# Four-wheel robotic pool cleaner

## Who it is for
Owners of private pools who are tired of the hand vacuum. We sell through pool dealers, who review their range every winter and drop models that come back. They want to do common repairs at the counter.

## What it does
A corded robot drives itself over the pool floor, takes up leaves and fine dust, filters the water and returns it. It needn't climb walls.

## Targets
- 15,000 a year
- Travel: at least 14 m/min
- Pumped flow: at least 13 m³/h
- Wipes a strip at least 220 mm wide as it goes
- Holds 1 kg of wet debris
- Turns back at walls and changes heading unattended
- Runs for two hours, then stops
- Crosses floor fittings 12 mm high

## Limits
- At most 540 mm wide, 460 mm long and 320 mm high
- At most 11 kg without cable
- IP68, in chlorinated water 3 m deep
- Lifted out by hand while full of water: 200 N
- Hauled by its cable: 100 N
- With the lid open, a 12 mm test finger must not reach the pump's blades

## Must work with
- Our poolside supply: 24 V DC, 4 A. The robot may draw 77 W
- Our floating cable: two cores, 8 mm jacket

## Owner and dealer
- The owner empties it from above, without tools
- The dealer changes cable, wheels or filters with a screwdriver, without opening any sealed space

**Design reasoning**

## Heavy in the hand, light on the floor

The brief gives three hard loads: 200 N at the lift, 100 N on the cable, and 0.3 bar from outside at 3 m. Under water the trouble is the reverse. With the air in its sealed motor box and some foam floats, I estimate that the machine weighs only 8 N. About 0.8 litre of trapped air would lift it off. So the large hollows get a way out at the top: slots in the roofs over the rollers, notches in the side panels' crests, slits in the dome.

## One jet, one drive

A vertical pump throws the water out of the top, and the reaction presses the wheels down. 15 m³/h through a throat of 73 mm leaves at 1.0 m/s and gives about 4 N. Turned rearward, the same jet could drive the machine, but it would take away that pressure and couldn't turn wiping rollers. So the jet holds the machine down and a gearmotor moves it.

Two gearmotors would steer. The second adds 1.14 kg and brings 9.77 kg to 10.9 kg, before its seals and belt. It is 94 mm long, where 77 mm are free beside the pump motor, and the board hangs there too. I keep one reversing motor and let the trim turn the machine. The weight lies about 100 mm left of the middle and 115 mm ahead of it. When the pump pauses and the drive reverses, the light rear lifts, the front tyres slip, and the more heavily loaded left one swings the machine. This is the boldest choice here, and only a tank can prove it.

## Drive: 55 rpm to four wheels and two rollers

Wheels of 90 mm at 55 rpm give π × 0.09 × 55 = 15.6 m/min. The tyres can use little torque: 12 N on the floor at a friction of 0.5 is 6 N, or 0.27 N m at 45 mm. The gearmotor gives 1.2 N m, which leaves room for rollers, belts and seals.

A toothed belt turns the rear axle, and a cleated track on each side joins rear to front. All pulleys have 20 teeth of 10 mm pitch, so centres of 170 and 320 mm suit belts of 540 and 840 mm without tensioners. The peak of 2.4 N m pulls 75 N at the pitch radius of 31.8 mm.

The axles are 12 mm hexagon bars of 316 stainless, which carry torque to rollers, pulleys and wheels without keyways. On land, 100 N on a wheel 52 mm outside its bearing bends the bar to 29 MPa. The bearings have acetal races and stainless balls, and run wet. The rollers are foam on PVC tube, 254 mm long. Stretched on, the foam stands about 1 mm prouder than the tyres. It turns at wheel speed, so it presses and wipes more than it scrubs.

## Pump and filter

The 75 mm impeller turns at 2,700 rpm. Its lead of 35 mm would carry 22 m³/h without slip; I count on 15, at 0.12 N m. The two shaft seals take 0.03 more, which fills the motor's rated 0.15 N m.

Water enters through three flaps in the floor of a lift-out bucket, passes two pleated cartridges, or the mesh in the two filter doors, and reaches the pump through a tunnel over the motor box. Flat screens in the same two windows would offer 2 × 278 × 135 mm = 0.075 m², and water would cross them at 56 mm/s. The pleats offer 0.36 m² and 12 mm/s, so they clog later. Above the rollers the bucket has about 4 litres beside the cartridges.

The pump draws through a gap 22 mm high between motor box and duct. With the filters or the bucket out, a 12 mm finger would pass there and reach the blades. So a flat ring, 2.4 mm thick, stands halfway up and leaves 9.8 mm above and below it. It takes 11% of the gap's height. Its sleeves slip over the duct's four posts before the impeller goes on, and the duct keeps them there.

## Keeping 3 m of water out

Both motors and the board share one polypropylene box, with an O-ring at the cover, another at the pump motor's neck, a gasket at the cable socket and two seals in series on each shaft. Water presses the cover onto its seal with 0.03 MPa × 250 × 84 mm = 630 N. The long wall, taken as a strip hinged at rim and roof, sees 39 N mm per mm, or 18 MPa in 3.6 mm. Polypropylene yields near 30 MPa but creeps under much less. Five outside ribs, left out of that sum, stiffen the wall, but their narrow crests see more stress than that; the wall's bow and creep have to be worked out before release, and the ribs deepened if they fall short.

The pump motor takes 63 W and gives 42 W at its shaft. Plastic would hold in the remaining 20 W or so, so the motor's anodised aluminium neck stands through the roof into the pumped water.

## Lifting, opening and the cable

A handle on the dome would send the whole 200 N through the lid's latch or hinge. Instead the handle turns on lugs of the chassis, on the same two 6 mm pins as the dome. Each pin takes 100 N; at mid-span between lugs 27 mm apart that bends it to 32 MPa. A lug that took all 100 N on its 32 mm² beside the bore would see about 3 MPa; the grip tube sees 5 MPa. The latch holds only the dome against the water inside, which I estimate at up to 112 N. The button's plate rests on two rails that carry most of it. A spring asks 4 to 8 N of the finger.

The cable plugs into a sealed socket on the motor box. Before that, a clamp with five staggered teeth, each biting 1 mm, takes the pull. A bend guard sends the cable upward inside the wheels' outline.

## Moulds for 15,000 a year

Nearly every plastic piece is injection moulded: ABS for the body, acetal for pulleys and bushings, glass-filled polypropylene for the impeller. Main walls are about 3 mm, ribs have 0.6° of draft, and faces where mould halves shut on each other lean 3°. The chassis needs two side slides, for bearing seats and posts. Axles are cut from bar, roller tubes and grip from extruded tube, and the hinge pins are headed. Motors, seals, bearings, belts and connectors are bought.

## Putting it together

The motor unit is built, closed and leak-tested alone, then lowered into the chassis and screwed down. Its board has three unlike sockets, so supply, pump and drive can't be swapped. Rollers, axles, belt, pulleys and tracks follow, then cable, side panels and wheels. The bucket drops in, and dome and handle are pinned last.

For a new cable, the dealer lifts out the bucket to reach the plug's collar, and takes off the right wheels, the panel and the clamp; the box stays shut. The drive belt is harder: a pulley must be drawn from its bearing.

## Check against the brief

- **Speed:** met, 15.6 m/min.
- **Flow:** to be tested; estimate 15 m³/h. About a quarter may enter by seams and vents instead of the floor.
- **Wiped strip:** met, 254 mm.
- **Debris:** met for room, with about 4 litres for 1 kg. Some water spills over the bucket's front when the machine hangs by its handle, and may carry dirt; how much must be measured with a full load, and the front wall changed if it loses too much.
- **Turning back and changing heading:** to be tested. Two tilt switches sense walls.
- **Two-hour run and stop:** to be tested, with the motor's temperature and the controller's program.
- **Fittings of 12 mm:** to be tested. The belly's flaps clear 15 mm when shut; the tracks hang at 9.6 mm and must pull themselves over.
- **Size:** met, 482 × 412 × 281 mm over wheels, stretched rollers and dome.
- **Mass:** met, 9.77 kg.
- **IP68 at 3 m:** to be tested. The cover bows between screws, and the seal loses squeeze there as the plastic creeps. How much remains of the O-ring's 0.7 mm is still to be calculated; too little would call for a thicker cover or closer screws.
- **Chlorinated water:** not shown. The latch spring is 304 and should become 316. The aluminium neck under its stainless nut, the acetal and the NBR seals need a long soak at pool strength.
- **Lift of 200 N:** to be tested. Pins at 32 MPa have ample reserve below 316's yield of about 205, and so have lugs at 3 and grip at 5 MPa below about 40 for ABS, even if one side took all the load and the bore's edge tripled the lugs' stress; the arms and their cemented joints aren't proven.
- **Cable pull of 100 N:** to be tested.
- **Floating cable:** met, the plug has two poles and a gland for the 8 mm jacket.
- **Test finger:** met, with the bucket and its filters in or out. The guard above the blades has gaps under 12 mm, and the ring under the duct leaves 9.8 mm. No switch cuts the motor, so the supply must still be off first. The flow that the ring costs has to be measured.
- **Supply:** to be tested, with the controller's program. The motors' ratings alone make 63 + 14 = 77 W, or 3.2 A at 24 V, and the board adds about 1 W. At starts and overloads the drive is limited to 1.5 A, which with the pump's 2.62 A could reach 4.1 A. So the controller measures what the whole robot draws, and slows the pump whenever that would pass 77 W. The pump keeps 77 − 14 − 1 = 62 W at the drive's rating, and 77 − 36 − 1 = 40 W while the drive takes 1.5 A. How much flow that takes away has to be tested.
- **Emptying without tools:** met.
- **Screwdriver repairs:** met for cable, wheels and filters.

design.py (build123d, millimetres) builds the pieces and their assembly, and ends with product, the parts list, where each made piece names the folder of its shop programs. Its other words: bodies: what moves as one, the first standing still; joins: how the copies of a body hold; joints: a tree, each at 0 in the pose drawn; after: joints that move first; holds_by: the pair that keeps a setting, or hand, or load; stops: copies that meet at the end of a range; couples: gears, screws, belts and cables; rolls: how it runs on the floor; springs: their two ends; cables: drawn only; order: each copy with the way it comes from, and how far; show: about six seconds of the product at work; comes_out: pulls right out; along: threaded on before the wire is fixed; limbs: a latch, tab or flap that bends as part of its piece; carries: the load of its use; yearly: how many are made in a year; spec: the ratings, loads, sizes and flows of such a product; turn: leaves its place by turning; drives: what moves each axis. Part 1 of 3:

FILE: design.py
"""Corded four-wheel robotic pool cleaner. x across, y to the rear, z up; the button is at the front."""

from functools import cache
from math import cos, hypot, pi, radians, sin, sqrt, tan

from build123d import *


SIDES = (-1, 1)
SMOOTH = "smooth"  # marks a point of an outline that a curve runs through
WALL = 3
DRAFT, FULL_DRAFT = tan(radians(0.6)), tan(radians(1.2))  # ribs, bosses and bores; where there is room
SHUT_DRAFT = tan(radians(3))  # windows and steps, where one half of a mould shuts on the other
CORNER_R, ROOT_R = 1.5, 0.8  # inside corners: between walls, and at the roots of ribs and bosses
PILOT, CLEAR, BOSS = 3.3, 4.6, 8.4  # for 4.2 thread-forming screws
SMALL_PILOT, SMALL_CLEAR, SMALL_BOSS = 2.3, 3.2, 6  # for 2.9 thread-forming screws

# Axes
WHEEL_R = 45
AXLE_Y, AXLE_Z = 160, WHEEL_R
PUMP_Y = -8
DRIVE_Z = 71  # 170 from the rear axle, for a belt of 540
HINGE_Y, HINGE_Z = 180, 168
OPEN_ANGLE = 90

# Chassis
TUB_X = 161
FLOOR_Z, DECK_Z, APRON_Z = 16, 160, 82
APRON = [(191.5, APRON_Z), (182, 120), (165, DECK_Z)]  # y, z: the leaning ends
WAVE = [(150, DECK_Z), (135, 171), (112, 188), (80, 198), (45, 193), (20, 184), (0, 181)]  # y, z: top of the sides
SMILE = [(157, DECK_Z), (130, 159), (104, 155), (80, 148), (56, 139)]  # x, z: front edge of the dome
ROLLER_ROOM, TUB_Y = 49, 152  # the tub's end walls pass over the rollers
APRON_ROOM = 47.5  # the aprons' lower edges are eased inside, round the stretched sleeves
RAMP = (7, 6)  # y, z: the belly's two edges ride up on drain covers
SIDE_WALL = (4.2, 2.4)  # at the floor and at the top
EAR_R, RIM_GAP = 28, 0.6
LABEL_X, LABEL_Z, LABEL_DEPTH = (82, 145), (100, 123), 1
GRIP_RECESS_X, GRIP_RECESS_Z = 30, 120
SHELF_X, SHELF_Y = 148, 190  # hinge shelf
LUG_X, LUG_T, LUG_R = (105, 132, 142), 3.6, 7
PIN_D, PIN_BORE = 6, 6.3
POSTS = [(y, z) for z in (158, 50) for y in (-80, 80)]  # y, z: sockets for the side panels' dowels
PANEL_SCREWS = [(side * AXLE_Y, AXLE_Z + 44.5) for side in SIDES]  # y, z: driven from outside, behind the wheels
POST_END, POST_D, SOCKET_DEPTH = 181, 12.4, 3
BEARING_BORE, BEARING_D, BEARING_W, BEARING_X = 17, 30, 7, 160  # size 6903
BEARING_GRIP, END_PLAY = 0.08, 0.7  # both rings are pressed home against a shoulder; the pulleys float on the axle
INTAKES = [(-64, -89), (64, -89), (0, 89)]  # x, y
DRAINS = [(-72, PUMP_Y), (64, PUMP_Y)]
PORT_L, PORT_W = 104, 16
DRAIN_SLOTS, DRAIN_BAR = 12, 2.6  # the flaps lie on a grid against the pump's suction
PIER_Y, PIER_SHOULDER, SHUT_GAP, LAND_GAP = 64, (9, 16), 0.3, 0.1  # the piers that shut both ends of the bucket's tunnel
APRON_VENT_X, SHELF_VENT_X = 142, (15, 80)  # the air leaves the hollows over the rollers
COMB_X, COMB_Y, COMB_Z = range(16, 57, 8), (-169, -160), 142.5  # set back, so that the nose's bulkhead passes when the dome is hooked in
KEEPER_Y, KEEPER_Z, KEEPER_X = (-171, -165), 149, 12
FLOOR_RIB_X, FLOOR_RIB_Y = 135, 58

# Cable: from its plug it climbs along the right wall, through the clamp, and leaves the side panel's rear end upward
CABLE_D, CABLE_X, CABLE_BEND, CABLE_RISE = 8, 178, 25, 12
INLET_Z, PLUG_HOLE, CLAMP_RUN = 100, 22, 69  # the last along the climb
GUARD_AT, GUARD_LEAN, GUARD_NECK, GUARD_FLANGE_R = (TUB_X + 9, 177.2, 136), 22, (12.2, 3.7), 8.9
CLAMP_PITCH, CLAMP_T, CLAMP_BITE, CLAMP_TOOTH_PITCH = 17.5, 3.6, 1, 5.5
FENDER_X, FENDER_Y, FENDER_Z = 199, (10, 104), (86.5, 89.3)  # a shelf between cable and track

# Side panels
PANEL_FACE_X, PANEL_LEAN, PANEL_EDGE_R = 213, 0.15, 5
PANEL_FOOT_Z, PANEL_CHIN_Z, PANEL_SKIRT_X = 27, 78, 222
SKIRT_ROOT = [(175, 136), (145, 134), (113, 123), (90, 103), (77, 80)]  # y, z
SKIRT_FACE = [(175, 123), (148, 120), (118, 107), (98, 86), (88, 62)]
CREASE_Z, WAIST_STEP = 146, 1.2
ARCH_R, ARCH_X = 50, 204.5
LOUVRES, LOUVRE_H = [(85, 111, 82), (90, 119, 89), (96, 128, 96)], 3.5  # from y, to y, z
BADGE_Z, BADGE_OVAL, BADGE_MOON_Y = 162, (23, 8), 47
PANEL_VENT_Y, PANEL_VENT = 80, (16, 4)  # at the crests, under the dome
FLOAT_X, FLOAT_Y, FLOAT_Z = (162, 192), 112, (131, 175)
REAR_FLOAT_Y, REAR_FLOAT_Z, FLOAT_RIB_X, FLOAT_BITE = 155, 153, 60, 1  # front and top of the third float, under the hinge shelf

# Dome
DOME_AXIS_Z = 43  # arch, nose and shield are turned about lines at this height
DOME_R, SHOULDER_R, DOME_X, DOME_EDGE_R = 199, 201.5, 190, 7
NOSE_R, NOSE_X, NOSE_DROP, NOSE_FOOT_X = 226, 78, 4, 91
SHIELD_R, SHIELD_AXIS_Y = 227, -7
SHIELD = [(0, -176), (27, -169), (49, -150), (65, -118), (72, -80), (72, -10)]  # x, y
HOOD_CROWN = [(-130, 186), (-93, 229), (-60, 255), (-30, 269), (10, 278), (55, 281), (100, 277), (160, 258)]  # y, z
HOOD_PLAN = [(58, -122), (91, -90), (113, -64), (129, -32), (138, 8), (137, 50), (124, 90), (95, 116), (50, 127), (0, 130)]  # x, y at z 240
HOOD_DRAFT, HOOD_DROP, HOOD_EDGE_R = tan(radians(11)), 21, 6
WELL_R, WELL_Z, WELL_FLARE = 58, 254, 0.3  # the well round the outlet
SCOOP_Z, SCOOP_FLARE = 276, 2  # the bevel along its rear edge
NOTCH_X, NOTCH_Z, DOME_VENT = 28.5, 273, 1.2
CRESCENT = [(0, -141), (32, -136), (55, -119), (63, -92), (62, -58), (38, -70), (20, -76), (0, -78)]  # x, y
TRIM_W, PANE_T, TRIM_T, PANE_SINK, TRIM_POST = 7, 2, 2, 2.5, 5.8
PANE_X_MAX = 62  # a flat at each side of the pane leaves room for the gate's stub, under the trim
TRIM_SCREWS = [(-58, -66, 250), (58, -66, 250), (0, -137, 217)]  # x, y, z of the posts' feet
PAD = [(0, -170), (22, -166), (37, -156), (43, -142), (22, -146), (0, -147)]  # label recess
COLLAR_FLOOR, COLLAR_WALL = 240, 2.5
COLLAR_Z, COLLAR_SCREWS = 251, [(x, y) for x in (-66, 66) for y in (-18, 30)]  # from the pump's axis
OUTLET_R, OUTLET_TOP, OUTLET_FOOT, GRILLE_SCREW_X, GRILLE_BARS_Z = (43.2, 40), 271, 218.8, 50, 261
GRILLE_LAND = 2  # the grille is widest this far above its foot, so that the gate's stub clears the collar
BORE_R, THROAT_R = 39, 36.5
KNUCKLE_X, HINGE_RIB_X, KNUCKLE_Y = (100, 137), (30, 42), HINGE_Y - 17
LAP_X, LAP_R, LAP_ANGLE, LAP_VENT = 145.8, 186, 45, 4  # arched ribs that reach down inside the bucket's sides, slit at the crown for the air
BUTTON_Z, BUTTON_OVAL, BUTTON_DISH, BUTTON_TRAVEL = 170, (16, 8), (11, 4.5), 5
TROUGH_Y, NOSE_RIB_X, NOSE_RIB_Y = -178, 6, -168  # the button's guides, below and above it
BULKHEAD_Y, BULKHEAD_R, BULKHEAD_T, BULKHEAD_VENT = -178.5, 500, 1.2, 2  # the wall that shuts the nose, over the apron's edge
PLATE_Y, SPRING_SEAT_Y, HOLDER_Y, HOLDER_Z, HOLDER_SCREW = -164, -173, -154.5, 176, (30, -160)
PLATE_EDGE = [(7, 159), (23, 161)]  # x, z: the lower edge of the button's plate, beside the hook's leg
RAIL_X, RAIL_Z, RAIL_GAP = (9, 19), 156, 0.2  # that edge rides on two rails of the holder, which carry the hook's pull

# Handle
GRIP_Y, GRIP_Z = 167, 246
CAP_OVAL, CAP_X, CAP_END_R, ARM_X = (31, 22), (50, 129.5), 11, 107.5
GRIP_OVAL, GRIP_WALL, GRIP_X = (27.2, 18.2), 2, 116

# Running gear
HEX = 12
AXLE_END, AXLE_SCREW = 226, 6
TEETH, PITCH, PULLEY_R, TOOTH_DEPTH = 20, 10, 30.9, 2.6  # T10
BELT_X, FLANGE_X, TRACK_X = (169.5, 179.5), (180, 181.6), (182, 200)
PULLEY_X, FLANGE_R, PULLEY_RIM_R = (157, 200.3), 34, 26.4
BELT_BACK, BELT_TOOTH, CLEAT = 2, 2.5, 2.5
BUSH_D, BUSH_FLANGE_R, KEY_W, KEY_R = 18, 31.5, 3, 11
TREAD_X, TREAD_RIBS, RIB_H, TYRE_SEAT_R, TYRE_STRETCH = (206, 225), 36, 2.4, 39, 1.8
WHEEL_FACE_X, WHEEL_FACE_R, WHEEL_DISH_R = 241, 31, 24
ROLLER_X, ROLLER_R, TUBE_D, TUBE_WALL, SLEEVE_BORE = 127, 45, 63, 2.5, 60
TUBE_KEY = (3, 1.6)  # a rib along the bore clocks the roller's two ends to each other

# Motor unit: about the pump's axis
BOX_X, BOX_Y, BOX_Z, BOX_WALL = (-138, 112), 42, (34, 140), 3.6
RIM, RIM_T, COVER_T = 11, 4.4, 4
COVER_SCREWS = [(-108 + 47.5 * k, y) for k in range(5) for y in (-48.5, 48.5)] + [(x, y) for x in (-144.5, 118.5) for y in (-24, 24)]
MOUNTS = [(x, y) for x in (-143, 117) for y in (-47, 47)]
RIM_BOSS_Z, BOX_R = 50, 10
CORD, GROOVE_W, GROOVE_DEPTH, GROOVE_IN = 3, 3.9, 2.3, 1.5
SEAL_D, SEAL_W, SEAL_BOSS, PUMP_SEAL_Z, DRIVE_SEAL_X = 22, 7, 29, 141, -138.5
PUMP_SHAFT, DRIVE_SHAFT, FLAT = 8, 10, 1
ROOF_Z = BOX_Z[1] - BOX_WALL
PUMP_D, PUMP_Z, PUMP_EARS = 63, (ROOF_Z - 86, ROOF_Z), [(x, y) for x in (-26, 26) for y in (-29, 29)]
SHIELD_T, NECK_D, NECK_PITCH, NECK_NUT, NECK_RING = 6, 32, 1.5, (36, 5), (38, 2.5)
GEARBOX, GEARBOX_X, GEARBOX_PILOT, CAN_D, CAN_END = 58, (-132, -98), 16, 52, -38
FOOT_Z, FOOT_HOLES = 103, [(x, y) for x in (-88, -50) for y in (-30.5, 30.5)]
DRIVE_SHAFT_END, PUMP_SHAFT_END, END_SCREW = -174, 185, 4
BOARD_X, BOARD_Z, BOARD_SIZE, BOARD_HOLE = 71, 120, (68, 70), (29, 30)
BOARD_T, BOARD_SOCKETS = 1.6, {"J1": (18, -12), "J2": (-27, 12), "J3": (-27, -12)}  # supply, pump, drive
POLE_PITCH, PIN_HOLE = {"J1": 3.96, "J2": 7.92, "J3": 2.5}, {"J1": 1.7, "J2": 1.7, "J3": 1}  # JST VH, VH with an empty middle place, XH: no plug mates with another's socket
VENTURI_Z, VENTURI_POSTS = (162, 218), [(x, y) for x in (-46, 46) for y in (-28, 28)]
FINGER_RING_R, FINGER_RING_T, FINGER_STUDS = 35, 2.4, [(x, y) for x in (-29, 29) for y in (-34, 34)]  # halfway between motor box and duct: gaps of 9.8
IMPELLER_R, IMPELLER_HUB_R, IMPELLER_Z, BLADES, BLADE_SPAN, BLADE_RISE, BLADE_T = 37.5, 13, (166, 188), 3, 50, 4.9, 2.4  # 15 m3/h at 0.12 N m; the seals take 0.03

# Filter bucket
BUCKET_X, BUCKET_Z, BUCKET_WALL, BUCKET_GAP = 149.3, 23, 2.5, 1.2
BUCKET_ARCH_R, BUCKET_DECK_Z, SPOUT_Z = 192, 198, FLOOR_Z
BREAST_X, BREAST_Z, LATCH_ROOM = (83, 72), (160, 194), (22, -141.5)  # the raised middle of the front wall, and its recess
TUNNEL_Y, TUNNEL_FOOT_Y, SILL_Z, JAMB_X = 51.3, 56, 56, 139  # the first at the sill
SADDLE_Z, CHEEK_T, CHEEK_RAMP = 150, 1.6, 18  # the saddle lands on the piers and its cheeks lap their flanks: a labyrinth round the tunnel's mouths
LINTEL_Z, GUIDE_Z, RING_R = 191, 175, THROAT_R + 3.1
LEDGE_X, LEDGE_Y = 171, 100
CARTRIDGE_X, CARTRIDGE_H, CARTRIDGE_T, PLEATS = 145, 140, 22, 36
DOOR_X, DOOR_Y, DOOR_T, DOOR_HINGE = (47, 134), 44, 4, (140, 203)
TAB_X, PANE_X = (50, 62), (60, 126)
DOOR_PIN, DOOR_PIN_L, DOOR_LUG_Y, DOOR_KNUCKLE_Y, DOOR_ANGLE = 3, 10, 37, 32.7, 105
HATCH_X, HATCH_Y, CATCH_Z, CATCH_LEAD = (54, 130), 37, 184, 4.5
FLAP_L, FLAP_Y, FLAP_T, STUD_X, STUD_Y, STUD_D = 112, (-11, 19), 1, (-40, 0, 40), 14.5, 4

ACROSS = Plane.YZ  # sketch in y, z; grows along +x
FACING = Plane.XZ  # sketch in x, z; grows along -y


def offset_points(points, grow):
    """The points of a closed outline, moved outward by grow."""
    flat = [Vector(*p[:2]) for p in points]
    way = 1 if sum(a.cross(b).Z for a, b in zip(flat, flat[1:] + flat[:1])) > 0 else -1
    moved = []
    for before, here, after in zip(flat[-1:] + flat, flat, flat[1:] + flat[:1]):
        a, b = ((q - p).normalized().cross(Vector(0, 0, way)) for p, q in ((before, here), (here, after)))
        moved.append(here + (a + b) * (grow / (1 + a.dot(b))))
    return moved, way


def outline(points, grow=0.0):
    """A closed wire: (u, v) is a corner, (u, v, r) a rounded corner, (u, v, SMOOTH) lies on a curve."""
    moved, way = offset_points(points, grow)
    if all(p[2:] == (SMOOTH,) for p in points):
        return Wire([Edge.make_spline(moved, periodic=True)])
    first = next(k for k, p in enumerate(points) if p[2:] != (SMOOTH,))
    points, moved = points[first:] + points[:first], moved[first:] + moved[:first]
    stations = []
    for p, before, here, after in zip(points, moved[-1:] + moved, moved, moved[1:] + moved[:1]):
        if p[2:] in ((), (SMOOTH,)):
            stations.append((here, None, here))
            continue
        a, b = (before - here).normalized(), (after - here).normalized()
        half = radians(a.get_angle(b)) / 2
        r = max(p[2] + grow * (1 if b.cross(a).Z * way > 0 else -1), 0.4)
        stations.append((here + a * (r / tan(half)), here + (a + b).normalized() * (r / sin(half) - r), here + b * (r / tan(half))))
    edges, run = [], [stations[0][2]]
    for k in (*range(1, len(points)), 0):
        start, middle, end = stations[k]
        run.append(start)
        if points[k][2:] == (SMOOTH,):
            continue
        edges.append(Edge.make_line(*run) if len(run) == 2 else Edge.make_spline(run))
        edges += [Edge.make_three_point_arc(start, middle, end)] if middle is not None else []
        run = [end]
    return Wire(edges)


def prism(points, *levels, plane=Plane.XY):
    """A solid through an outline at several levels, each a height or (height, grow)."""
    levels = [v if isinstance(v, tuple) else (v, 0) for v in levels]
    if len(levels) == 2 and levels[0][1] == levels[1][1]:
        return Solid.extrude(Face(plane.offset(levels[0][0]) * outline(points, levels[0][1])), plane.z_dir * (levels[1][0] - levels[0][0]))
    return Solid.make_loft([plane.offset(h) * outline(points, grow) for h, grow in levels], ruled=True)


def drafted(points, wide, narrow, plane=Plane.XY, grow=0.0, slope=DRAFT):
    """An outline at the level wide, drawn in by the draft toward the level narrow."""
    return prism(points, (wide, grow), (narrow, grow - slope * abs(narrow - wide)), plane=plane)


def rect(u0, u1, v0, v1, r=None):
    return [(u, v, r) if r else (u, v) for u, v in ((u0, v0), (u1, v0), (u1, v1), (u0, v1))]


def smooth(points):
    return [(*p, SMOOTH) for p in points]


def flipped(points):
    """The other half of a symmetric outline, in running order."""
    return [(-p[0], *p[1:]) for p in points[::-1] if p[0]]


def polar(r, angle, *rest):
    return (r * cos(radians(angle)), r * sin(radians(angle)), *rest)


def oval(a, b, u=0, v=0):
    return [(u + a * cos(k * pi / 8), v + b * sin(k * pi / 8), SMOOTH) for k in range(16)]


def hexagon(across):
    return [polar(across / sqrt(3), 60 * k) for k in range(6)]


def block(x, y, z):
    return Solid.make_box(abs(x[1] - x[0]), abs(y[1] - y[0]), abs(z[1] - z[0]), Plane((min(x), min(y), min(z))))


def turned(profile, at=(0, 0), plane=Plane.XY):
    """A profile of (radius, height) turned about the plane's normal through at."""
    return plane * Pos(*at) * Solid.revolve(Face(Plane.XZ * outline(profile)), 360, Axis.Z)


def rod(d, start, end, at=(0, 0), plane=Plane.XY):
    return turned([(0, start), (d / 2, start), (d / 2, end), (0, end)], at, plane)


def peg(d, tip, root, at=(0, 0), plane=Plane.XY, slope=DRAFT):
    """A round boss, d at its tip, with draft down to its root."""
    return turned([(0, tip), (d / 2, tip), (d / 2 + slope * abs(tip - root), root), (0, root)], at, plane)


def pilot(d, mouth, floor, at=(0, 0), plane=Plane.XY):
    """A cored screw hole with its lead-in; d lies 8 in from the mouth."""
    way = 1 if floor > mouth else -1
    radius = lambda h: d / 2 + DRAFT * (8 - abs(h - mouth))
    return turned([(0, mouth), (d / 2 + 0.5, mouth), (radius(mouth + 0.5 * way), mouth + 0.5 * way), (radius(floor), floor), (0, floor)], at, plane)


def fin(profile, at, t, wide, narrow, plane=ACROSS):
    """An upright rib with this side view: t thick at the height wide, thinner toward narrow."""
    taper = [(at - t / 2, wide), (at + t / 2, wide), (at + t / 2 - DRAFT * abs(wide - narrow), narrow), (at - t / 2 + DRAFT * abs(wide - narrow), narrow)]
    slab = prism(taper, -300, 300, plane=FACING) if plane == ACROSS else prism([(-u, v) for u, v in taper], -300, 300, plane=ACROSS)
    return prism(profile, at - t, at + t, plane=plane) & slab


def both(shape, about=Plane.YZ):
    return [shape, shape.mirror(about)]


def sharp_edges(shape, way, where, facing):
    """Inside (-1) or outside (1) corners of over 35 degrees whose middle lies where it is asked for; facing: only those that look up (1) or down (-1)."""
    normals = {}
    for face in shape.faces():
        for edge in face.edges():
            normals.setdefault(edge, []).append(face.normal_at(edge @ 0.5))
    sharp = {edge: n for edge, n in normals.items() if len(n) == 2 and n[0].get_angle(n[1]) > 35 and (n[0] + n[1]).Z * facing >= 0}
    return [edge for edge, (a, b) in sharp.items() if a.cross(b).dot(edge % 0.5) * way > 0 and where(edge @ 0.5)]


def inside_corners(shape, where=lambda middle: True, facing=0):
    return sharp_edges(shape, -1, where, facing)


def outside_corners(shape, where, facing=0):
    return sharp_edges(shape, 1, where, facing)


def wave():
    """The top of the sides, from rear to front."""
    half = [WAVE[0], *smooth(WAVE[1:])]
    return half + flipped(half)


def smile():
    half = [SMILE[0], *smooth(SMILE[1:-1]), SMILE[-1]]
    return half + flipped(half)


def tub_end():
    """The roller's side of the tub's end wall, from the floor upward."""
    arc = [(AXLE_Y - ROLLER_ROOM * cos(radians(a)), AXLE_Z + ROLLER_ROOM * sin(radians(a))) for a in (2, 22, 42, 62)]
    foot = AXLE_Y - ROLLER_ROOM - 1.2
    return [(foot - RAMP[0], FLOOR_Z), (foot, FLOOR_Z + RAMP[1]), arc[0], *smooth(arc[1:]), (TUB_Y, AXLE_Z + ROLLER_ROOM)]


def tub_section(depth):
    half = [*tub_end(), (TUB_Y + 1.7, 260)]
    return prism(half + flipped(half), (-200, -depth), (200, -depth), plane=ACROSS)


def between(low, high):
    """All that lies between two leaning sides, each end given as (x, z)."""
    return prism([low, high, *flipped([low, high])], -260, 260, plane=FACING)


def tub_side(z):
    """The inner face of the side walls."""
    return TUB_X - SIDE_WALL[0] + (SIDE_WALL[0] - SIDE_WALL[1]) * (z - FLOOR_Z) / 184


def chassis_body(depth=0.0):
    half = [(AXLE_Y + EAR_R, FLOOR_Z, EAR_R - 0.5), APRON[0], (*APRON[1], SMOOTH), APRON[2]]
    return prism(half + wave() + flipped(half), (-TUB_X, -depth), (TUB_X, -depth), plane=ACROSS)


def above_smile(drop):
    top = [(SMILE[0][0], 220), *smile(), (-SMILE[0][0], 220)]
    return prism(top, 140, 220, plane=FACING).translate((0, 0, -drop))


def tub_room():
    return tub_section(WALL) & between((tub_side(0), 0), (tub_side(260), 260))


@cache
def roller_room(grow=0.0):
    """The hollows for both rollers and behind both aprons."""
    top, inner = DECK_Z - WALL, [(y - WALL - 0.2, z) for y, z in APRON]
    section = [(tub_end()[0][0] - RAMP[0], FLOOR_Z - RAMP[1]), *tub_end()[1:], (TUB_Y + 0.7, top), (inner[2][0] + 1.2, top), (*inner[1], SMOOTH), inner[0], (205, APRON_Z), (205, FLOOR_Z - RAMP[1])]
    with BuildPart() as shelf:
        add(drafted(rect(-SHELF_X, SHELF_X, TUB_Y + 6, SHELF_Y + 0.8, WALL + CORNER_R + 0.8), APRON_Z - 1, top + grow, grow=grow - WALL))
        fillet(shelf.faces().sort_by(Axis.Z)[-1].edges(), 1.2)
    with BuildPart() as room:
        add(both(prism(section, (-200, grow), (200, grow), plane=ACROSS), Plane.XZ))
        add(between((TUB_X - 2.7 + grow, 0), (TUB_X - 4.4 + grow, 165)), mode=Mode.INTERSECT)
        add(above_smile(RIM_GAP + WALL - grow), mode=Mode.SUBTRACT)
        if not grow:
            fillet(outside_corners(room.part, lambda p: p.Z > APRON_Z + 1 or (p.Z > FLOOR_Z and abs(p.Y) < TUB_Y)), CORNER_R)
        add(shelf)
        r, end = APRON_ROOM + grow, ROLLER_X + WALL
        add(both(turned([(0, -end - WALL), (r - WALL, -end - WALL), (r, -end), (r, end), (r - WALL, end + WALL), (0, end + WALL)], (AXLE_Y, AXLE_Z), ACROSS), Plane.XZ))
        add(grip_recess(WALL - grow), mode=Mode.SUBTRACT)
    return room.part


def grip_recess(grow=0.0):
    """The finger hollow under the dome's lip."""
    return drafted(rect(-GRIP_RECESS_X, GRIP_RECESS_X, -200, -175.5, 4), 150, GRIP_RECESS_Z - grow, grow=grow, slope=0.03)


def keeper_window():
    return drafted(rect(3.6 - KEEPER_X, KEEPER_X - 3.6, *KEEPER_Y), KEEPER_Z, KEEPER_Z - 15, grow=0.15, slope=-SHUT_DRAFT)


def port(x, y, grow=0.0):
    return rect(x - PORT_L / 2 - grow, x + PORT_L / 2 + grow, y - PORT_W / 2 - grow, y + PORT_W / 2 + grow, 3 + grow)


def studs(x, y):
    """Where a flap's studs stand: on the side of its port that is nearer the middle."""
    return [(x + along, y + STUD_Y * (1 if y < 0 else -1)) for along in STUD_X]


def drain_slots(x, y):
    pitch = PORT_L / DRAIN_SLOTS
    middles = [x + pitch * (k + 0.5) - PORT_L / 2 for k in range(DRAIN_SLOTS)]
    return [drafted(rect(u - (pitch - DRAIN_BAR) / 2, u + (pitch - DRAIN_BAR) / 2, y - PORT_W / 2, y + PORT_W / 2, 1), FLOOR_Z + WALL + 1, FLOOR_Z - 1) for u in middles]


def apron_vents():
    """Slots at the highest places of both aprons' roofs: in front they open under the dome, behind into the hinge's gap."""
    front = rect(APRON_VENT_X - 8, APRON_VENT_X + 8, -TUB_Y - 4.8, -TUB_Y - 1.4, 1)
    rear = [rect(x - 2, x + 2, HINGE_Y - 16, HINGE_Y + 3, 1.5) for x in SHELF_VENT_X]
    return [copy for slot in (front, *rear) for copy in both(drafted(slot, DECK_Z - 2 * WALL, DECK_Z + 1))]


CORNERS = [(side, y) for y in (-AXLE_Y, AXLE_Y) for side in SIDES]
PLUG_Z = INLET_Z + DRAFT * (TUB_X - BOX_X[1])
CLIMB = Plane((0, PUMP_Y, PLUG_Z), x_dir=(0, *polar(1, CABLE_RISE)), z_dir=(1, 0, 0))  # sketch along and across the cable; grows along +x
CLAMP_SCREWS = [(CLAMP_RUN, side * CLAMP_PITCH / 2) for side in SIDES]
CLAMP_X = CABLE_X + CABLE_D / 2 + 0.2
GUARD = Plane(GUARD_AT, x_dir=(0, *polar(1, GUARD_LEAN - 90)), z_dir=(0, *polar(1, GUARD_LEAN)))  # x runs down the panel's rear end, y toward the chassis


def on_side(side, shape):
    return shape if side > 0 else shape.mirror(Plane.YZ)


def bucket_side(z):
    return BUCKET_X + DRAFT * (z - BUCKET_Z)


def pier_flank(z):
    return PIER_Y - DRAFT * (z - BUCKET_Z)


def pier(depth=0.0):
    """The arch that stands in from the right wall, between the bucket's cheeks; with depth, its hollow. Its shoulders lead the bucket in."""
    top, knee = SADDLE_Z - LAND_GAP, SADDLE_Z - PIER_SHOULDER[1]
    foot, face = FLOOR_Z if depth else FLOOR_Z + 1, lambda z: bucket_side(z) + SHUT_GAP
    half = [(pier_flank(foot), foot), (pier_flank(knee), knee), (pier_flank(knee) - PIER_SHOULDER[0], top)]
    arch = [(y + PUMP_Y, z) for y, z in half + flipped(half)]
    if depth:
        return drafted(arch, TUB_X + 1, BUCKET_X, ACROSS, grow=-depth) - between((face(0) + depth, 0), (face(260) + depth, 260))
    lean = [(face(0), 0), (face(top - 4), top - 4), (face(top) + 2.5, top + 1)]
    return prism(arch, BUCKET_X - 1, TUB_X - 1, plane=ACROSS) - prism(lean + flipped(lean), -260, 260, plane=FACING)


def side_holes():
    """The holes that the two side slides core, each with its side."""
    r, mouth = (BEARING_D - BEARING_GRIP) / 2, BEARING_X + BEARING_W
    seat = [(0, 155), (12.5, 155), (12.5, BEARING_X), (r, BEARING_X), (r, mouth), (r + 0.6, mouth + 0.8), (0, mouth + 0.8)]
    end = POST_END + SOCKET_DEPTH
    socket = [(0, TUB_X - 1), (3, TUB_X - 1), (3.3, POST_END), (BOSS / 2 + 0.15, POST_END), (BOSS / 2 + 0.2, end - 0.8), (BOSS / 2 + 0.8, end), (0, end)]
    holes = [(side, turned(seat, (y, AXLE_Z), ACROSS)) for side, y in CORNERS]
    holes += [(side, turned(socket, at, ACROSS)) for side in SIDES for at in POSTS]
    holes += [(side, pilot(PILOT, POST_END, TUB_X, at, ACROSS)) for side in SIDES for at in PANEL_SCREWS]
    holes += [(side, rod(PIN_BORE, LUG_X[0] - 3, TUB_X + 1, (HINGE_Y, HINGE_Z), ACROSS)) for side in SIDES]
    holes += [(-1, peg(SEAL_BOSS + 0.4, BUCKET_X, BUCKET_X + 6, (PUMP_Y, DRIVE_Z), ACROSS))]  # locates the motor box
    holes += [(1, peg(PLUG_HOLE, BUCKET_X, BUCKET_X + 6, plane=CLIMB))]
    holes += [(1, pilot(PILOT, CLAMP_X, TUB_X, at, CLIMB)) for at in CLAMP_SCREWS]
    return [(side, on_side(side, hole)) for side, hole in holes]


def clamp_tooth(run, root, tip, plane):
    """A rib across the cable, with a narrow crest."""
    way = 1 if tip > root else -1
    return prism(rect(run - 1.1, run + 1.1, -4.5, 4.5), (root, 0), (tip - way, -DRAFT * abs(tip - root)), (tip, -0.7), plane=plane)


def float_ribs():
    """Two forks and two gussets under the hinge shelf, which bite into the rear float on all four sides."""
    root, top, foot = DECK_Z - WALL + 1, REAR_FLOAT_Z, REAR_FLOAT_Z - FLOAT_Z[1] + FLOAT_Z[0]
    front, rear, end = REAR_FLOAT_Y + FLOAT_BITE, REAR_FLOAT_Y + FLOAT_X[1] - FLOAT_X[0] - FLOAT_BITE, FLOAT_Y - FLOAT_BITE
    fork = [(TUB_Y - 1, root), (TUB_Y - 1, foot - 10), (front - 0.5, foot), (front, top), (rear, top), (rear + 0.5, foot), (SHELF_Y - 1.5, foot - 10), (SHELF_Y - 1.5, root)]
    gusset = [(end - 0.5, root), (end, foot + 12), (end + 3, foot + 6), (end + 16, root)]
    return both(fin(fork, FLOAT_RIB_X, 2.6, root, foot - 11)) + both(fin(gusset, -(front + rear) / 2, 2.6, root, foot, FACING))


def make_chassis():
    floor = FLOOR_Z + WALL
    lug = [(HINGE_Y - 9, DECK_Z - 1), (HINGE_Y + 9, DECK_Z - 1), (HINGE_Y + LUG_R, HINGE_Z + LUG_R, LUG_R - 0.5), (HINGE_Y - LUG_R, HINGE_Z + LUG_R, LUG_R - 0.5)]
    with BuildPart() as chassis:
        add(chassis_body())
        add(drafted(rect(-SHELF_X, SHELF_X, TUB_Y + 3, SHELF_Y + 0.8, 3), APRON_Z + 1, DECK_Z))
        add(above_smile(RIM_GAP), mode=Mode.SUBTRACT)
        add(tub_room(), mode=Mode.SUBTRACT)
        add(both(pier()))
        fillet(outside_corners(chassis.part, lambda p: abs(p.X) < BUCKET_X + 2 and abs(p.Y) < 80 and FLOOR_Z + WALL < p.Z < 100), 2)
        fillet(inside_corners(chassis.part, lambda p: abs(p.Y) < TUB_Y - 1 and abs(p.X) < TUB_X - 2.5 and p.Z < DECK_Z - 2), 1.2)
        add(both(pier(WALL)), mode=Mode.SUBTRACT)
        fillet(inside_corners(chassis.part, lambda p: abs(p.Y) < 80), CORNER_R)
        add([roller_room(), grip_recess()], mode=Mode.SUBTRACT)
        fillet(inside_corners(chassis.part, lambda p: abs(p.X) < GRIP_RECESS_X and p.Y < -174 and GRIP_RECESS_Z - 1 < p.Z < GRIP_RECESS_Z + 1), ROOT_R)
        add(both(drafted(rect(*LABEL_X, -200, -181), LABEL_Z[1] + 5, LABEL_Z[0]) - chassis_body(LABEL_DEPTH)), mode=Mode.SUBTRACT)
        add([copy for x in COMB_X for copy in both(drafted(rect(x - 1, x + 1, *COMB_Y), SMILE[-1][1] - 2, COMB_Z))])
        # Keeper of the latch, lugs of the hinge, ribs that grip the rear float, air vents
        add(drafted(rect(-KEEPER_X, KEEPER_X, *KEEPER_Y), 137, KEEPER_Z + WALL, grow=0.1))
        add(keeper_window(), mode=Mode.SUBTRACT)
        add([fin(lug, side * x, LUG_T, DECK_Z - 1, HINGE_Z + LUG_R + 1) for x in LUG_X for side in SIDES])
        add(float_ribs())
        fillet(inside_corners(chassis.part, lambda p: abs(p.X) < SHELF_X - 10 and p.Y > TUB_Y - 1 and p.Z < DECK_Z - 1), ROOT_R)
        add(apron_vents(), mode=Mode.SUBTRACT)
        # Floor: ribs under the bucket, bosses for the motor unit, intakes and drains
        add([drafted(rect(x - 1, x + 1, -99, 99), floor - 1, BUCKET_Z) for x in (-FLOOR_RIB_X, FLOOR_RIB_X)])
        add([drafted(rect(-BUCKET_X - 2, BUCKET_X + 2, y - 1, y + 1), floor - 1, BUCKET_Z) for y in (PUMP_Y - FLOOR_RIB_Y, PUMP_Y + FLOOR_RIB_Y)])
        add([peg(BOSS, BOX_Z[0] - COVER_T, floor - 1, (x, y + PUMP_Y)) for x, y in MOUNTS])
        fillet(inside_corners(chassis.part, lambda p: p.Z < BUCKET_Z - 0.5), ROOT_R)
        add([pilot(PILOT, BOX_Z[0] - COVER_T, floor - 1, (x, y + PUMP_Y)) for x, y in MOUNTS], mode=Mode.SUBTRACT)
        add([drafted(port(x, y, BUCKET_WALL + 0.8), floor + 1, FLOOR_Z - 1) for x, y in INTAKES], mode=Mode.SUBTRACT)
        add([slot for drain in DRAINS for slot in drain_slots(*drain)], mode=Mode.SUBTRACT)
        add([rod(STUD_D + 0.1, FLOOR_Z - 1, floor + 1, at) for drain in DRAINS for at in studs(*drain)], mode=Mode.SUBTRACT)
        # Sides: bearing seats, posts for the panels
        add([on_side(side, peg(BEARING_D + 6, BEARING_X + BEARING_W + 0.8, TUB_X - 1, (y, AXLE_Z), ACROSS)) for side, y in CORNERS])
        add([copy for at in POSTS for copy in both(peg(POST_D, POST_END + SOCKET_DEPTH, TUB_X - 1, at, ACROSS))])
        add([copy for at in PANEL_SCREWS for copy in both(peg(BOSS, POST_END, TUB_X - 1, at, ACROSS))])
        fillet(inside_corners(chassis.part, lambda p: abs(p.X) > TUB_X - 0.1), ROOT_R)
        # The cable's fender, and the lower jaw of its clamp
        add(drafted(rect(*FENDER_Y, *FENDER_Z), BUCKET_X + 2.5, FENDER_X, ACROSS) - (tub_room() - pier(WALL - 1)))
        add([peg(BOSS, CLAMP_X, TUB_X - 1, at, CLIMB) for at in CLAMP_SCREWS])
        fillet(inside_corners(chassis.part, lambda p: p.X > BUCKET_X + 2 and 0 < p.Y < 110), ROOT_R)
        add([clamp_tooth(CLAMP_RUN + k * CLAMP_TOOTH_PITCH, TUB_X - 1, CABLE_X - CABLE_D / 2 + CLAMP_BITE, CLIMB) for k in (-1, 0, 1)])
        add(drafted(rect(CLAMP_RUN - CLAMP_TOOTH_PITCH, CLAMP_RUN + 14, -1.1, 1.1), TUB_X - 1, CABLE_X - CABLE_D / 2 - 0.5, CLIMB))
        add([hole for side, hole in side_holes()], mode=Mode.SUBTRACT)
    return chassis.part


def panel_face(z):
    return PANEL_FACE_X - PANEL_LEAN * (z - APRON_Z)


def behind_face(out):
    """All that lies inboard of the panel's leaning face, moved out by this much."""
    return prism([(100, -20), (panel_face(-20) + out, -20), (panel_face(220) + out, 220), (100, 220)], -250, 250, plane=FACING)


def skirt(step, end):
    half = [(end + 12, 0), (end + 12, APRON_Z), step[0], *smooth(step[1:-1]), step[-1]]
    return half + flipped(half)


@cache
def panel_body(depth):
    """The right side panel as one solid, depth under its outer surface."""
    end = [(APRON[0][0] + 2.5, -5), (APRON[0][0] + 1.5, APRON_Z - 6), (APRON[1][0] + 1, APRON[1][1], SMOOTH), (APRON[2][0] + 1, DECK_Z)]
    start = TUB_X - depth
    shell = (drafted(end + wave() + flipped(end), start, 235, ACROSS, grow=-depth, slope=tan(radians(1))) & behind_face(-depth)).solid()
    face = shell.faces().sort_by(Axis.X)[-1]
    levels = ((198, SKIRT_ROOT, 177.5, -2), (PANEL_FACE_X - 1 - depth * 0.5, SKIRT_ROOT, 177, -2.4), (PANEL_SKIRT_X - depth, SKIRT_FACE, 175, -2))
    with BuildPart() as body:
        add(shell.fillet(PANEL_EDGE_R - depth, face.edges().filter_by(lambda e: e.center().Z > 0)))
        add(Solid.make_loft([ACROSS.offset(x) * outline(skirt(step, y + 2), grow - depth) for x, step, y, grow in levels], ruled=True))
        waist = drafted([(-168, 70), (168, 70), (163, CREASE_Z), (-163, CREASE_Z)], 197, 225, ACROSS, grow=-depth, slope=0.1)
        add(waist & behind_face(WAIST_STEP - depth))
        for side in SIDES:
            add(turned([(0, ARCH_X - depth), (ARCH_R + depth, ARCH_X - depth), (ARCH_R + depth + 1.5, 240), (0, 240)], (side * AXLE_Y, AXLE_Z), ACROSS), mode=Mode.SUBTRACT)
    return body.part


def under_panel():
    """What is open beneath the panel."""
    arch_y = AXLE_Y - ARCH_R + 1
    half = [(210, -20), (210, PANEL_CHIN_Z), (arch_y + 12, PANEL_CHIN_Z), (arch_y + 3.5, 62, SMOOTH), (arch_y + 0.5, AXLE_Z, SMOOTH), (arch_y + 4, PANEL_FOOT_Z + 1), (arch_y - 20, PANEL_FOOT_Z - 2)]
    foot = drafted(rect(-AXLE_Y, AXLE_Y, -10, PANEL_FOOT_Z), TUB_X - 5, 232, ACROSS, grow=0.5)  # level between the arches, where the gate lies
    return prism(half + flipped(half), *((x, SHUT_DRAFT * (PANEL_FACE_X - x)) for x in (TUB_X - 5, 232)), plane=ACROSS) + foot


def louvres():
    slots = [rect(min(s * a, s * b), max(s * a, s * b), z - LOUVRE_H / 2, z + LOUVRE_H / 2, 1.2) for a, b, z in LOUVRES for s in SIDES]
    return [drafted(slot, 230, 205, ACROSS, grow=0.7, slope=SHUT_DRAFT) for slot in slots]


def panel_vents():
    """Notches in the top edge, which let out the air behind the panel."""
    long, wide = PANEL_VENT
    return both(drafted(rect(PANEL_VENT_Y - long / 2, PANEL_VENT_Y + long / 2, 190, 205), TUB_X - 1, TUB_X + wide, ACROSS, slope=SHUT_DRAFT), Plane.XZ)


@cache
def side_panel():
    with BuildPart() as bosses:  # dowels, and the cups of the two screws
        add([peg(BOSS, POST_END, 230, at, ACROSS) for at in POSTS])
        add([drafted(rect(y - 13, y + 13, z - 1, z + 1), 230, panel_face(z) - 8, ACROSS) for y, z in POSTS])
        add([peg(BOSS + 4.6, POST_END, 230, at, ACROSS) for at in PANEL_SCREWS])
    with BuildPart() as room:
        add(panel_body(WALL))
        fillet(outside_corners(room.part, lambda p: p.X > ARCH_X and abs(p.Y) < AXLE_Y and p.Z > PANEL_FOOT_Z), ROOT_R)
    with BuildPart() as panel:
        add(panel_body(0))
        add(room.part - bosses.part, mode=Mode.SUBTRACT)
        add(under_panel(), mode=Mode.SUBTRACT)
        add([peg(CLEAR, panel_face(z) - WALL if z > CREASE_Z else PANEL_SKIRT_X - WALL, POST_END, (y, z), ACROSS) for y, z in POSTS], mode=Mode.SUBTRACT)
        add([peg(BOSS + 0.3, POST_END + WALL, ARCH_X + 1, at, ACROSS) + rod(CLEAR, POST_END, POST_END + WALL, at, ACROSS) for at in PANEL_SCREWS], mode=Mode.SUBTRACT)
        add(panel_vents(), mode=Mode.SUBTRACT)
        add(louvres(), mode=Mode.SUBTRACT)
        moon = [(BADGE_MOON_Y - 13, BADGE_Z - 9), (BADGE_MOON_Y + 14, BADGE_Z, 2), (BADGE_MOON_Y - 13, BADGE_Z + 9), (BADGE_MOON_Y - 3, BADGE_Z, 3)]
        add([prism(badge, 195, 220, plane=ACROSS) - behind_face(-0.9) for badge in (oval(*BADGE_OVAL, 0, BADGE_Z), moon, flipped(moon))], mode=Mode.SUBTRACT)
    return panel.part


def cable_notch():
    """The guard's neck slides into it, and the chassis shuts it."""
    half, mouth = GUARD_NECK[0] / 2 + 0.1, GUARD_FLANGE_R + 2
    side = [(half + SHUT_DRAFT * mouth, mouth), (half - SHUT_DRAFT * half, -half, half - 0.2)]
    return prism(side + flipped(side), -8, 3, plane=GUARD)


def make_right_panel():
    with BuildPart() as panel:
        add(side_panel())
        add(cable_notch(), mode=Mode.SUBTRACT)
    return panel.part


def make_left_panel():
    with BuildPart() as panel:
        add(side_panel())
        mirror(about=Plane.YZ, mode=Mode.REPLACE)
    return panel.part


def make_trim_float():
    with BuildPart() as foam:
        add(drafted(rect(-FLOAT_Y, FLOAT_Y, *FLOAT_Z, 12), *FLOAT_X, ACROSS, slope=tan(radians(1.5))))
        add([peg(POST_D - 1, FLOAT_X[1] + 1, FLOAT_X[0] - 1, (y, z), ACROSS) for y, z in POSTS if z > FLOAT_Z[0]], mode=Mode.SUBTRACT)
    return foam.part


def make_cable_clamp():
    with BuildPart() as clamp:  # its two teeth bite between the three of the chassis
        with BuildSketch():
            SlotCenterToCenter(CLAMP_PITCH, 10.5, rotation=90)
            RectangleRounded(14, CLAMP_PITCH - 2, 3)
            with GridLocations(0, CLAMP_PITCH, 1, 2):
                Circle(CLEAR / 2, mode=Mode.SUBTRACT)
        extrude(amount=CLAMP_T, taper=1)
        crest = CABLE_X + CABLE_D / 2 - CLAMP_BITE - CLAMP_X
        add([prism(rect(run - 1.1, run + 1.1, -4, 4), (0, 0), (crest, -0.7)) for run in (-CLAMP_TOOTH_PITCH / 2, CLAMP_TOOTH_PITCH / 2)])
    return clamp.part


def arched(section, front, rear, axis_y=0):
    """A section of (x, radius), turned about a line across the dome between two angles from upright."""
    face = Rot(-rear, 0, 0) * Face(Plane.XZ * outline(section))
    return Pos(0, axis_y, DOME_AXIS_Z) * Solid.revolve(face, front + rear, Axis.X)


def barrel(profile, front, rear, axis_y=0):
    return arched(profile + flipped(profile), front, rear, axis_y)


def shield_barrel(below):
    r = SHIELD_R - below
    return barrel([(100, 60), (100, r - NOSE_DROP * (100 / NOSE_X) ** 2), (0, r, SMOOTH)], 62, 8, SHIELD_AXIS_Y)


def shield_skin(points, below, above, grow=0.0):
    """The layer between two depths under the shield's surface, inside an outline."""
    return (shield_barrel(above) - shield_barrel(below)) & prism(points, (190, grow), (280, grow))


def crescent():
    half = [*smooth(CRESCENT[:4]), CRESCENT[4], *smooth(CRESCENT[5:])]
    return half + flipped(half)


def round_top(solid, radius):
    """Rounds the edge of a body's crown."""
    crown = max(solid.faces(), key=lambda f: f.center().Z)
    return solid.fillet(radius, crown.edges())


def well(grow):
    """The cone round the outlet."""
    return turned([(0, WELL_Z - 1), (WELL_R + grow, WELL_Z - 1), (WELL_R + grow + 47 * WELL_FLARE, WELL_Z + 46), (0, WELL_Z + 46)], (0, PUMP_Y))


def scoop(depth):
    """The shallow cone that bevels the well where the hood is highest."""
    r, z = WELL_R + WELL_FLARE * (SCOOP_Z - WELL_Z + 1) - 2 * SCOOP_FLARE, SCOOP_Z - 2 - depth * hypot(1, 1 / SCOOP_FLARE)
    return turned([(0, z), (r, z), (r + 16 * SCOOP_FLARE, z + 16), (0, z + 16)], (0, PUMP_Y))


@cache
def dome_body(depth):
    """The dome as one solid, depth under its outer surface."""
    step = depth * 0.4
    shoulder = [(DOME_X + 5 - depth, 100), (DOME_X - depth, SHOULDER_R - 1 - depth, DOME_EDGE_R - depth), (TUB_X + 1 + step, SHOULDER_R - depth), (TUB_X - 1.5 + step, DOME_R - depth)]
    nose = [(NOSE_FOOT_X - 1.1 * depth, 100), (NOSE_FOOT_X - 1.1 * depth, DOME_R - 7), (NOSE_X - 0.65 * depth, NOSE_R - NOSE_DROP - depth), (0, NOSE_R - depth, SMOOTH)]
    shield = [*smooth(SHIELD[:-1]), SHIELD[-1]]
    plan = [HOOD_PLAN[0], *smooth(HOOD_PLAN[1:])]
    crown = [HOOD_CROWN[0], *smooth(HOOD_CROWN[1:-1]), HOOD_CROWN[-1], (HOOD_CROWN[-1][0], 100), (HOOD_CROWN[0][0], 100)]
    hood = Solid.make_loft([Pos(x, 0, -HOOD_DROP * (x / 150) ** 2) * (ACROSS * outline(crown, -depth)) for x in (-160, 0, 160)])
    hood = (hood & prism(plan + flipped(plan), (175, 65 * HOOD_DRAFT - depth), (295, -55 * HOOD_DRAFT - depth))).solid()
    with BuildPart() as body:
        add(barrel(shoulder, 70, 62))
        add(barrel(nose, 69, 4))
        add(round_top((shield_barrel(depth) & prism(shield + flipped(shield), (165, 7 - depth), (285, -3 - depth))).solid(), 3 - depth * 0.6))
        add(round_top(hood, HOOD_EDGE_R - depth))
        add(well(depth * 1.05), mode=Mode.SUBTRACT)
        add(scoop(depth), mode=Mode.SUBTRACT)
        add(prism(crescent(), (190, depth), (280, depth)) - shield_barrel(PANE_SINK + depth), mode=Mode.SUBTRACT)
    return body.part


def under_dome(lift=0.0):
    """All that lies below the dome's rim."""
    sides = [(260, 0), (260, DECK_Z), *wave(), (-260, DECK_Z), (-260, 0)]
    front = [(SMILE[0][0], 0), *smile(), (-SMILE[0][0], 0)]
    with BuildPart() as below:
        add(both(prism(sides, SMILE[0][0], 260, plane=ACROSS)))
        add(prism(front, 0, 260, plane=FACING))
        add(block((-SMILE[0][0], SMILE[0][0]), (0, 260), (0, DECK_Z + 0.5)))
    return below.part.translate((0, 0, lift))


def notch(grow=0.0):
    """The gap in the rear wall of the outlet well."""
    return drafted(rect(-NOTCH_X, NOTCH_X, PUMP_Y + 40, PUMP_Y + 75), WELL_Z - 4, NOTCH_Z + grow, grow=grow, slope=SHUT_DRAFT)


def tongue():
    """What the collar fills of that gap: the air under the dome leaves by the slit above it."""
    return notch(-0.3).translate((0, 0, -DOME_VENT))


def knuckle(x):
    y, z, stop = HINGE_Y, HINGE_Z, HINGE_Z - DECK_Z
    step = [(KNUCKLE_Y - 7 * SHUT_DRAFT, z - 7), (KNUCKLE_Y, z)]
    upper = [(y + stop, z), (y + stop - 0.1, z + 10), (y - 39, z + 14), (y - 26.5, z), (y - 22, z - 7), *step]
    lower = [*step, (y + stop, z), (y + stop - 0.1, z - 7, 6.5)]
    return [fin(upper, x, 4 + 2 * DRAFT * 8, z - 8, z + 15), fin(lower, x, 4, z, z - 8)]


def button_hole(grow=0.0):
    return drafted(oval(*BUTTON_OVAL, 0, BUTTON_Z), 200, -NOSE_RIB_Y - 1, FACING, grow=0.65 + grow)


def bulkhead(vent_top):
    """A curved wall across the nose, so that the pump draws through the floor intakes; the air ahead of it leaves by a slit."""
    foot, top = SMILE[-1][1] - 1, 200
    thin, thick = BULKHEAD_T / 2, BULKHEAD_T / 2 + DRAFT * (top - foot)
    ring = turned([(BULKHEAD_R - thin, foot), (BULKHEAD_R + thin, foot), (BULKHEAD_R + thick, top), (BULKHEAD_R - thick, top)], (0, BULKHEAD_Y + BULKHEAD_R))
    slit = drafted(rect(-BULKHEAD_VENT / 2, BULKHEAD_VENT / 2, BULKHEAD_Y - WALL, BULKHEAD_Y + WALL), foot - 1, vent_top)
    return (ring & block((-NOSE_FOOT_X, NOSE_FOOT_X), (BULKHEAD_Y - WALL, 0), (0, top))) - slit

def make_dome():
    under = BUTTON_Z - BUTTON_OVAL[1] - 2.8
    trough = [(21, 200), (21, BUTTON_Z - 3), (12, under + 1.5), (0, under)]
    with BuildPart() as room:
        add(dome_body(WALL))
        fillet(outside_corners(room.part, lambda p: p.Z > BUTTON_Z and not -72 < p.Y < -60, facing=1), ROOT_R)  # all but the narrow trough between well and window
    with BuildPart() as ribs:  # bosses for collar, trim and holder; the button's stops and guides; the nose's bulkhead; gussets
        add([peg(SMALL_BOSS, COLLAR_Z + COLLAR_WALL, 290, (x, y + PUMP_Y)) for x, y in COLLAR_SCREWS])
        add([peg(10.5, z - 2.5, 280, (x, y)) for x, y, z in TRIM_SCREWS])
        add(both(peg(SMALL_BOSS, HOLDER_Z + 2.5, 215, HOLDER_SCREW)))
        add(both(fin(rect(-195, HOLDER_SCREW[1], HOLDER_Z + 3.5, 205), HOLDER_SCREW[0], 2.2, 205, HOLDER_Z + 3)))
        add(both(fin([(PLATE_Y, 185), (PLATE_Y - 0.2, 166), (-195, 166), (-195, 205), (PLATE_Y, 205)], 20.5, 2.2, 205, 165)))
        add(prism(trough + flipped(trough), -TROUGH_Y, 200, plane=FACING) - prism([(TROUGH_Y - 0.3, under - 1), (TROUGH_Y + 1, under - 1), (TROUGH_Y + 1, 201), (TROUGH_Y + 0.2, 201)], -30, 30, plane=ACROSS))
        add(bulkhead(under - 1))
        add(both(fin([(NOSE_RIB_Y + 0.3, 200), (NOSE_RIB_Y, BUTTON_Z + 4), (-190, BUTTON_Z + 4), (-190, 200)], NOSE_RIB_X, 2.2, 200, BUTTON_Z + 3)))
        add(both(fin([(170, 250), (188, 200), (194, 200), (194, 250)], 0, 2.2, 250, 199, FACING)))
        lap = arched([(LAP_X - 0.6, LAP_R), (LAP_X + 0.6, LAP_R), (LAP_X + 1, DOME_R - 1), (LAP_X - 1, DOME_R - 1)], LAP_ANGLE, LAP_ANGLE)
        add(both(lap - drafted(rect(LAP_X - 3, LAP_X + 3, -LAP_VENT / 2, LAP_VENT / 2), DOME_AXIS_Z + LAP_R - 1, DOME_AXIS_Z + DOME_R)))
    with BuildPart() as dome:
        add(dome_body(0))
        add(room.part - ribs.part, mode=Mode.SUBTRACT)
        add(under_dome(), mode=Mode.SUBTRACT)
        fillet(inside_corners(dome.part, lambda p: abs(p.X) > LAP_X - 2 and p.Z > HINGE_Z, facing=-1), ROOT_R)
        add([half for x in KNUCKLE_X + HINGE_RIB_X for side in SIDES for half in knuckle(side * x)])
        add(rod(2 * WELL_R + 9, WELL_Z - 6, WELL_Z, (0, PUMP_Y)), mode=Mode.SUBTRACT)
        add(notch(), mode=Mode.SUBTRACT)
        add(prism(crescent(), (190, -TRIM_W - 3.5), (280, -TRIM_W - 3.5)), mode=Mode.SUBTRACT)
        pad = [*smooth(PAD[:3]), PAD[3], *smooth(PAD[4:])]
        add(shield_skin(pad + flipped(pad), 0.6, -3), mode=Mode.SUBTRACT)
        add(button_hole(), mode=Mode.SUBTRACT)
        add(both(rod(PIN_BORE, KNUCKLE_X[0] - 4, KNUCKLE_X[1] + 4, (HINGE_Y, HINGE_Z), ACROSS)), mode=Mode.SUBTRACT)
        add([pilot(SMALL_PILOT, COLLAR_Z + COLLAR_WALL, COLLAR_Z + 11.5, (x, y + PUMP_Y)) for x, y in COLLAR_SCREWS], mode=Mode.SUBTRACT)
        add(both(pilot(SMALL_PILOT, HOLDER_Z + 2.5, HOLDER_Z + 14, HOLDER_SCREW)), mode=Mode.SUBTRACT)
        add([peg(TRIM_POST + 0.4, z, 280, (x, y)) + rod(SMALL_CLEAR, z - 3, z, (x, y)) for x, y, z in TRIM_SCREWS], mode=Mode.SUBTRACT)
    return dome.part


def make_window():
    with BuildPart() as window:
        add(shield_skin(crescent(), PANE_SINK - 0.05, PANE_SINK - PANE_T, -0.3))
        add(both(block((PANE_X_MAX, 80), (-130, -50), (200, 280))), mode=Mode.SUBTRACT)
        for x, y, z in TRIM_SCREWS:  # room for the trim's posts
            turn, half = (90 - 30 * x / abs(x), 14) if x else (-90, 3.6)
            add(Pos(x, y) * Rot(0, 0, turn) * prism(rect(-3.4, 15, -half, half), z, 280), mode=Mode.SUBTRACT)
    return window.part


def make_trim():
    under = PANE_SINK - PANE_T - 0.05
    with BuildPart() as trim:
        add(shield_skin(crescent(), under, under - TRIM_T, -0.3))
        add(prism(crescent(), (190, -TRIM_W - 0.5), (280, -TRIM_W - 0.5)), mode=Mode.SUBTRACT)
        add([peg(TRIM_POST, z, 280, (x, y)) & shield_barrel(under - TRIM_T / 2) for x, y, z in TRIM_SCREWS])
        add([pilot(SMALL_PILOT, z, z + 9, (x, y)) for x, y, z in TRIM_SCREWS], mode=Mode.SUBTRACT)
    return trim.part


def make_outlet_collar():
    t, top, floor, at = COLLAR_WALL, COLLAR_Z + COLLAR_WALL, COLLAR_FLOOR, (0, PUMP_Y)
    cup = [(WELL_R + 0.3, top), (WELL_R - 0.7, floor + t, 2), (BORE_R, floor + t), (BORE_R + 0.3, OUTLET_FOOT), (BORE_R + t - 0.2, OUTLET_FOOT), (BORE_R + t + 0.3, floor, CORNER_R), (WELL_R + t - 0.6, floor, 3), (WELL_R + t + 0.5, top - 1.5), (WELL_R + t + 0.5, top)]
    with BuildPart() as collar:
        add(turned(cup, at))
        add((well(t + 0.3) - well(0.4)) & tongue())
        for x, y in COLLAR_SCREWS:
            reach = hypot(x, y)
            ear = Pos(*at) * Rot(0, 0, Vector(x, y).get_signed_angle(Vector(1, 0))) * prism(rect(WELL_R + 1.5, reach + 5, -5, 5, 1.5), COLLAR_Z, top)
            add(ear - rod(SMALL_CLEAR, floor, WELL_Z, (x, y + PUMP_Y)))
        add(both(rod(SMALL_CLEAR, floor - 1, top, (GRILLE_SCREW_X, PUMP_Y))), mode=Mode.SUBTRACT)
    return collar.part


def make_outlet_grille():
    foot, bars, top = COLLAR_FLOOR + COLLAR_WALL, GRILLE_BARS_Z, OUTLET_TOP
    wide, narrow = OUTLET_R
    inner = narrow - 2.8
    with BuildPart() as grille:
        add(turned([(wide - 0.1, foot), (wide, foot + GRILLE_LAND), (narrow, top, 1.2), (inner + 0.2, top, 1), (inner, bars), (wide - 2.8, foot)]))
        for k in range(4):
            half = 0.9 if k % 2 else 1.6
            add(Rot(0, 0, 45 * k) * drafted(rect(-inner - 1, inner + 1, -half, half), bars, top - (4 if k % 2 else 1)))
        add(turned([(19, bars), (21.4, bars), (21.3, top - 2), (19.1, top - 2)]))
        add(peg(12, top - 0.5, bars))
        add(peg(7.6, bars, top, slope=FULL_DRAFT), mode=Mode.SUBTRACT)
        add(both(drafted(rect(wide - 2.4, GRILLE_SCREW_X - 2, -1, 1), foot, foot + 16)))
        add(both(peg(SMALL_BOSS, foot + 17, foot, (GRILLE_SCREW_X, 0))))
        add(both(pilot(SMALL_PILOT, foot, foot + 15, (GRILLE_SCREW_X, 0))), mode=Mode.SUBTRACT)
    return grille.part


def nose_barrel(below):
    return barrel([(NOSE_X, 150), (NOSE_X, NOSE_R - NOSE_DROP - below), (0, NOSE_R - below, SMOOTH)], 69, -30)


def make_button():
    face, front, rear = oval(*BUTTON_OVAL, 0, BUTTON_Z), -PLATE_Y, -PLATE_Y - 2.5
    plate = [(7, 142), *PLATE_EDGE, (23, 181)]
    hook = [(PLATE_Y, KEEPER_Z - 0.75), (PLATE_Y - 4.5, KEEPER_Z - 0.8), (PLATE_Y - 4.5, KEEPER_Z - 2), (PLATE_Y, 142)]
    with BuildPart() as button:
        add(drafted(face, front, 200, FACING, grow=0.1) & nose_barrel(-1.2))
        add(drafted(oval(*BUTTON_DISH, 0, BUTTON_Z), 200, front, FACING) - nose_barrel(-0.6), mode=Mode.SUBTRACT)
        add(prism(plate + flipped(plate), rear, front, plane=FACING))  # plate, hook and stem
        add(prism(hook, -6.8, 6.8, plane=ACROSS))
        with BuildPart(mode=Mode.SUBTRACT):
            add(drafted(face, rear, 200, FACING, grow=-1.9) & nose_barrel(1.2))
            add(peg(4, -HOLDER_Y - 4.5, 200, (0, BUTTON_Z), FACING), mode=Mode.SUBTRACT)
            add(drafted(rect(-20, 20, BUTTON_Z - 0.9, BUTTON_Z + 0.9), 200, -SPRING_SEAT_Y, FACING), mode=Mode.SUBTRACT)
        add(peg(4, -HOLDER_Y - 4.5, rear, (0, BUTTON_Z), FACING))
    return button.part


def make_button_holder():
    x, y = HOLDER_SCREW
    (x0, z0), (x1, z1) = PLATE_EDGE
    rail = [*((u, RAIL_Z) for u in RAIL_X), *((u, z0 + (z1 - z0) * (u - x0) / (x1 - x0) - RAIL_GAP) for u in RAIL_X[::-1])]
    with BuildPart() as holder:
        add(drafted(rect(-x - 5, x + 5, HOLDER_Y, HOLDER_Y + WALL), HOLDER_Z + 2.5, BUTTON_Z - 7, grow=0.1))
        add(drafted(rect(-RAIL_X[1] - 1.5, RAIL_X[1] + 1.5, HOLDER_Y, HOLDER_Y + WALL), HOLDER_Z + 2.5, RAIL_Z - 1, grow=0.1))
        add(both(prism(rail, (-HOLDER_Y - 1, 0), (0.5 - PLATE_Y, -DRAFT * (HOLDER_Y - PLATE_Y + 1.5)), (1.5 - PLATE_Y, -0.7), plane=FACING)))
        fillet(inside_corners(holder.part, lambda p: p.Y < HOLDER_Y + 1 and z0 < p.Z < z1), ROOT_R)
        add(both(drafted(rect(19.6, 22.6, PLATE_Y + 2.5 + BUTTON_TRAVEL, HOLDER_Y + 1), HOLDER_Z + 2.5, BUTTON_Z - 7)))
        add(both(prism(rect(x - 5.5, x + 4.8, y - 5, HOLDER_Y + 1, 1), HOLDER_Z, HOLDER_Z + 2.5)))
        add(both(rod(SMALL_CLEAR, HOLDER_Z - 1, HOLDER_Z + 3, HOLDER_SCREW)), mode=Mode.SUBTRACT)
        add(rod(4.5, -HOLDER_Y - 4, -HOLDER_Y + 1, (0, BUTTON_Z), FACING), mode=Mode.SUBTRACT)
    return holder.part


SPRING_D, SPRING_WIRE, SPRING_FREE, SPRING_L = 8, 0.7, 25, HOLDER_Y - SPRING_SEAT_Y


def make_latch_spring():
    with BuildPart() as spring:
        with BuildSketch():
            Circle(SPRING_D / 2)
            Circle(SPRING_D / 2 - SPRING_WIRE, mode=Mode.SUBTRACT)
        extrude(amount=SPRING_L)
    return spring.part
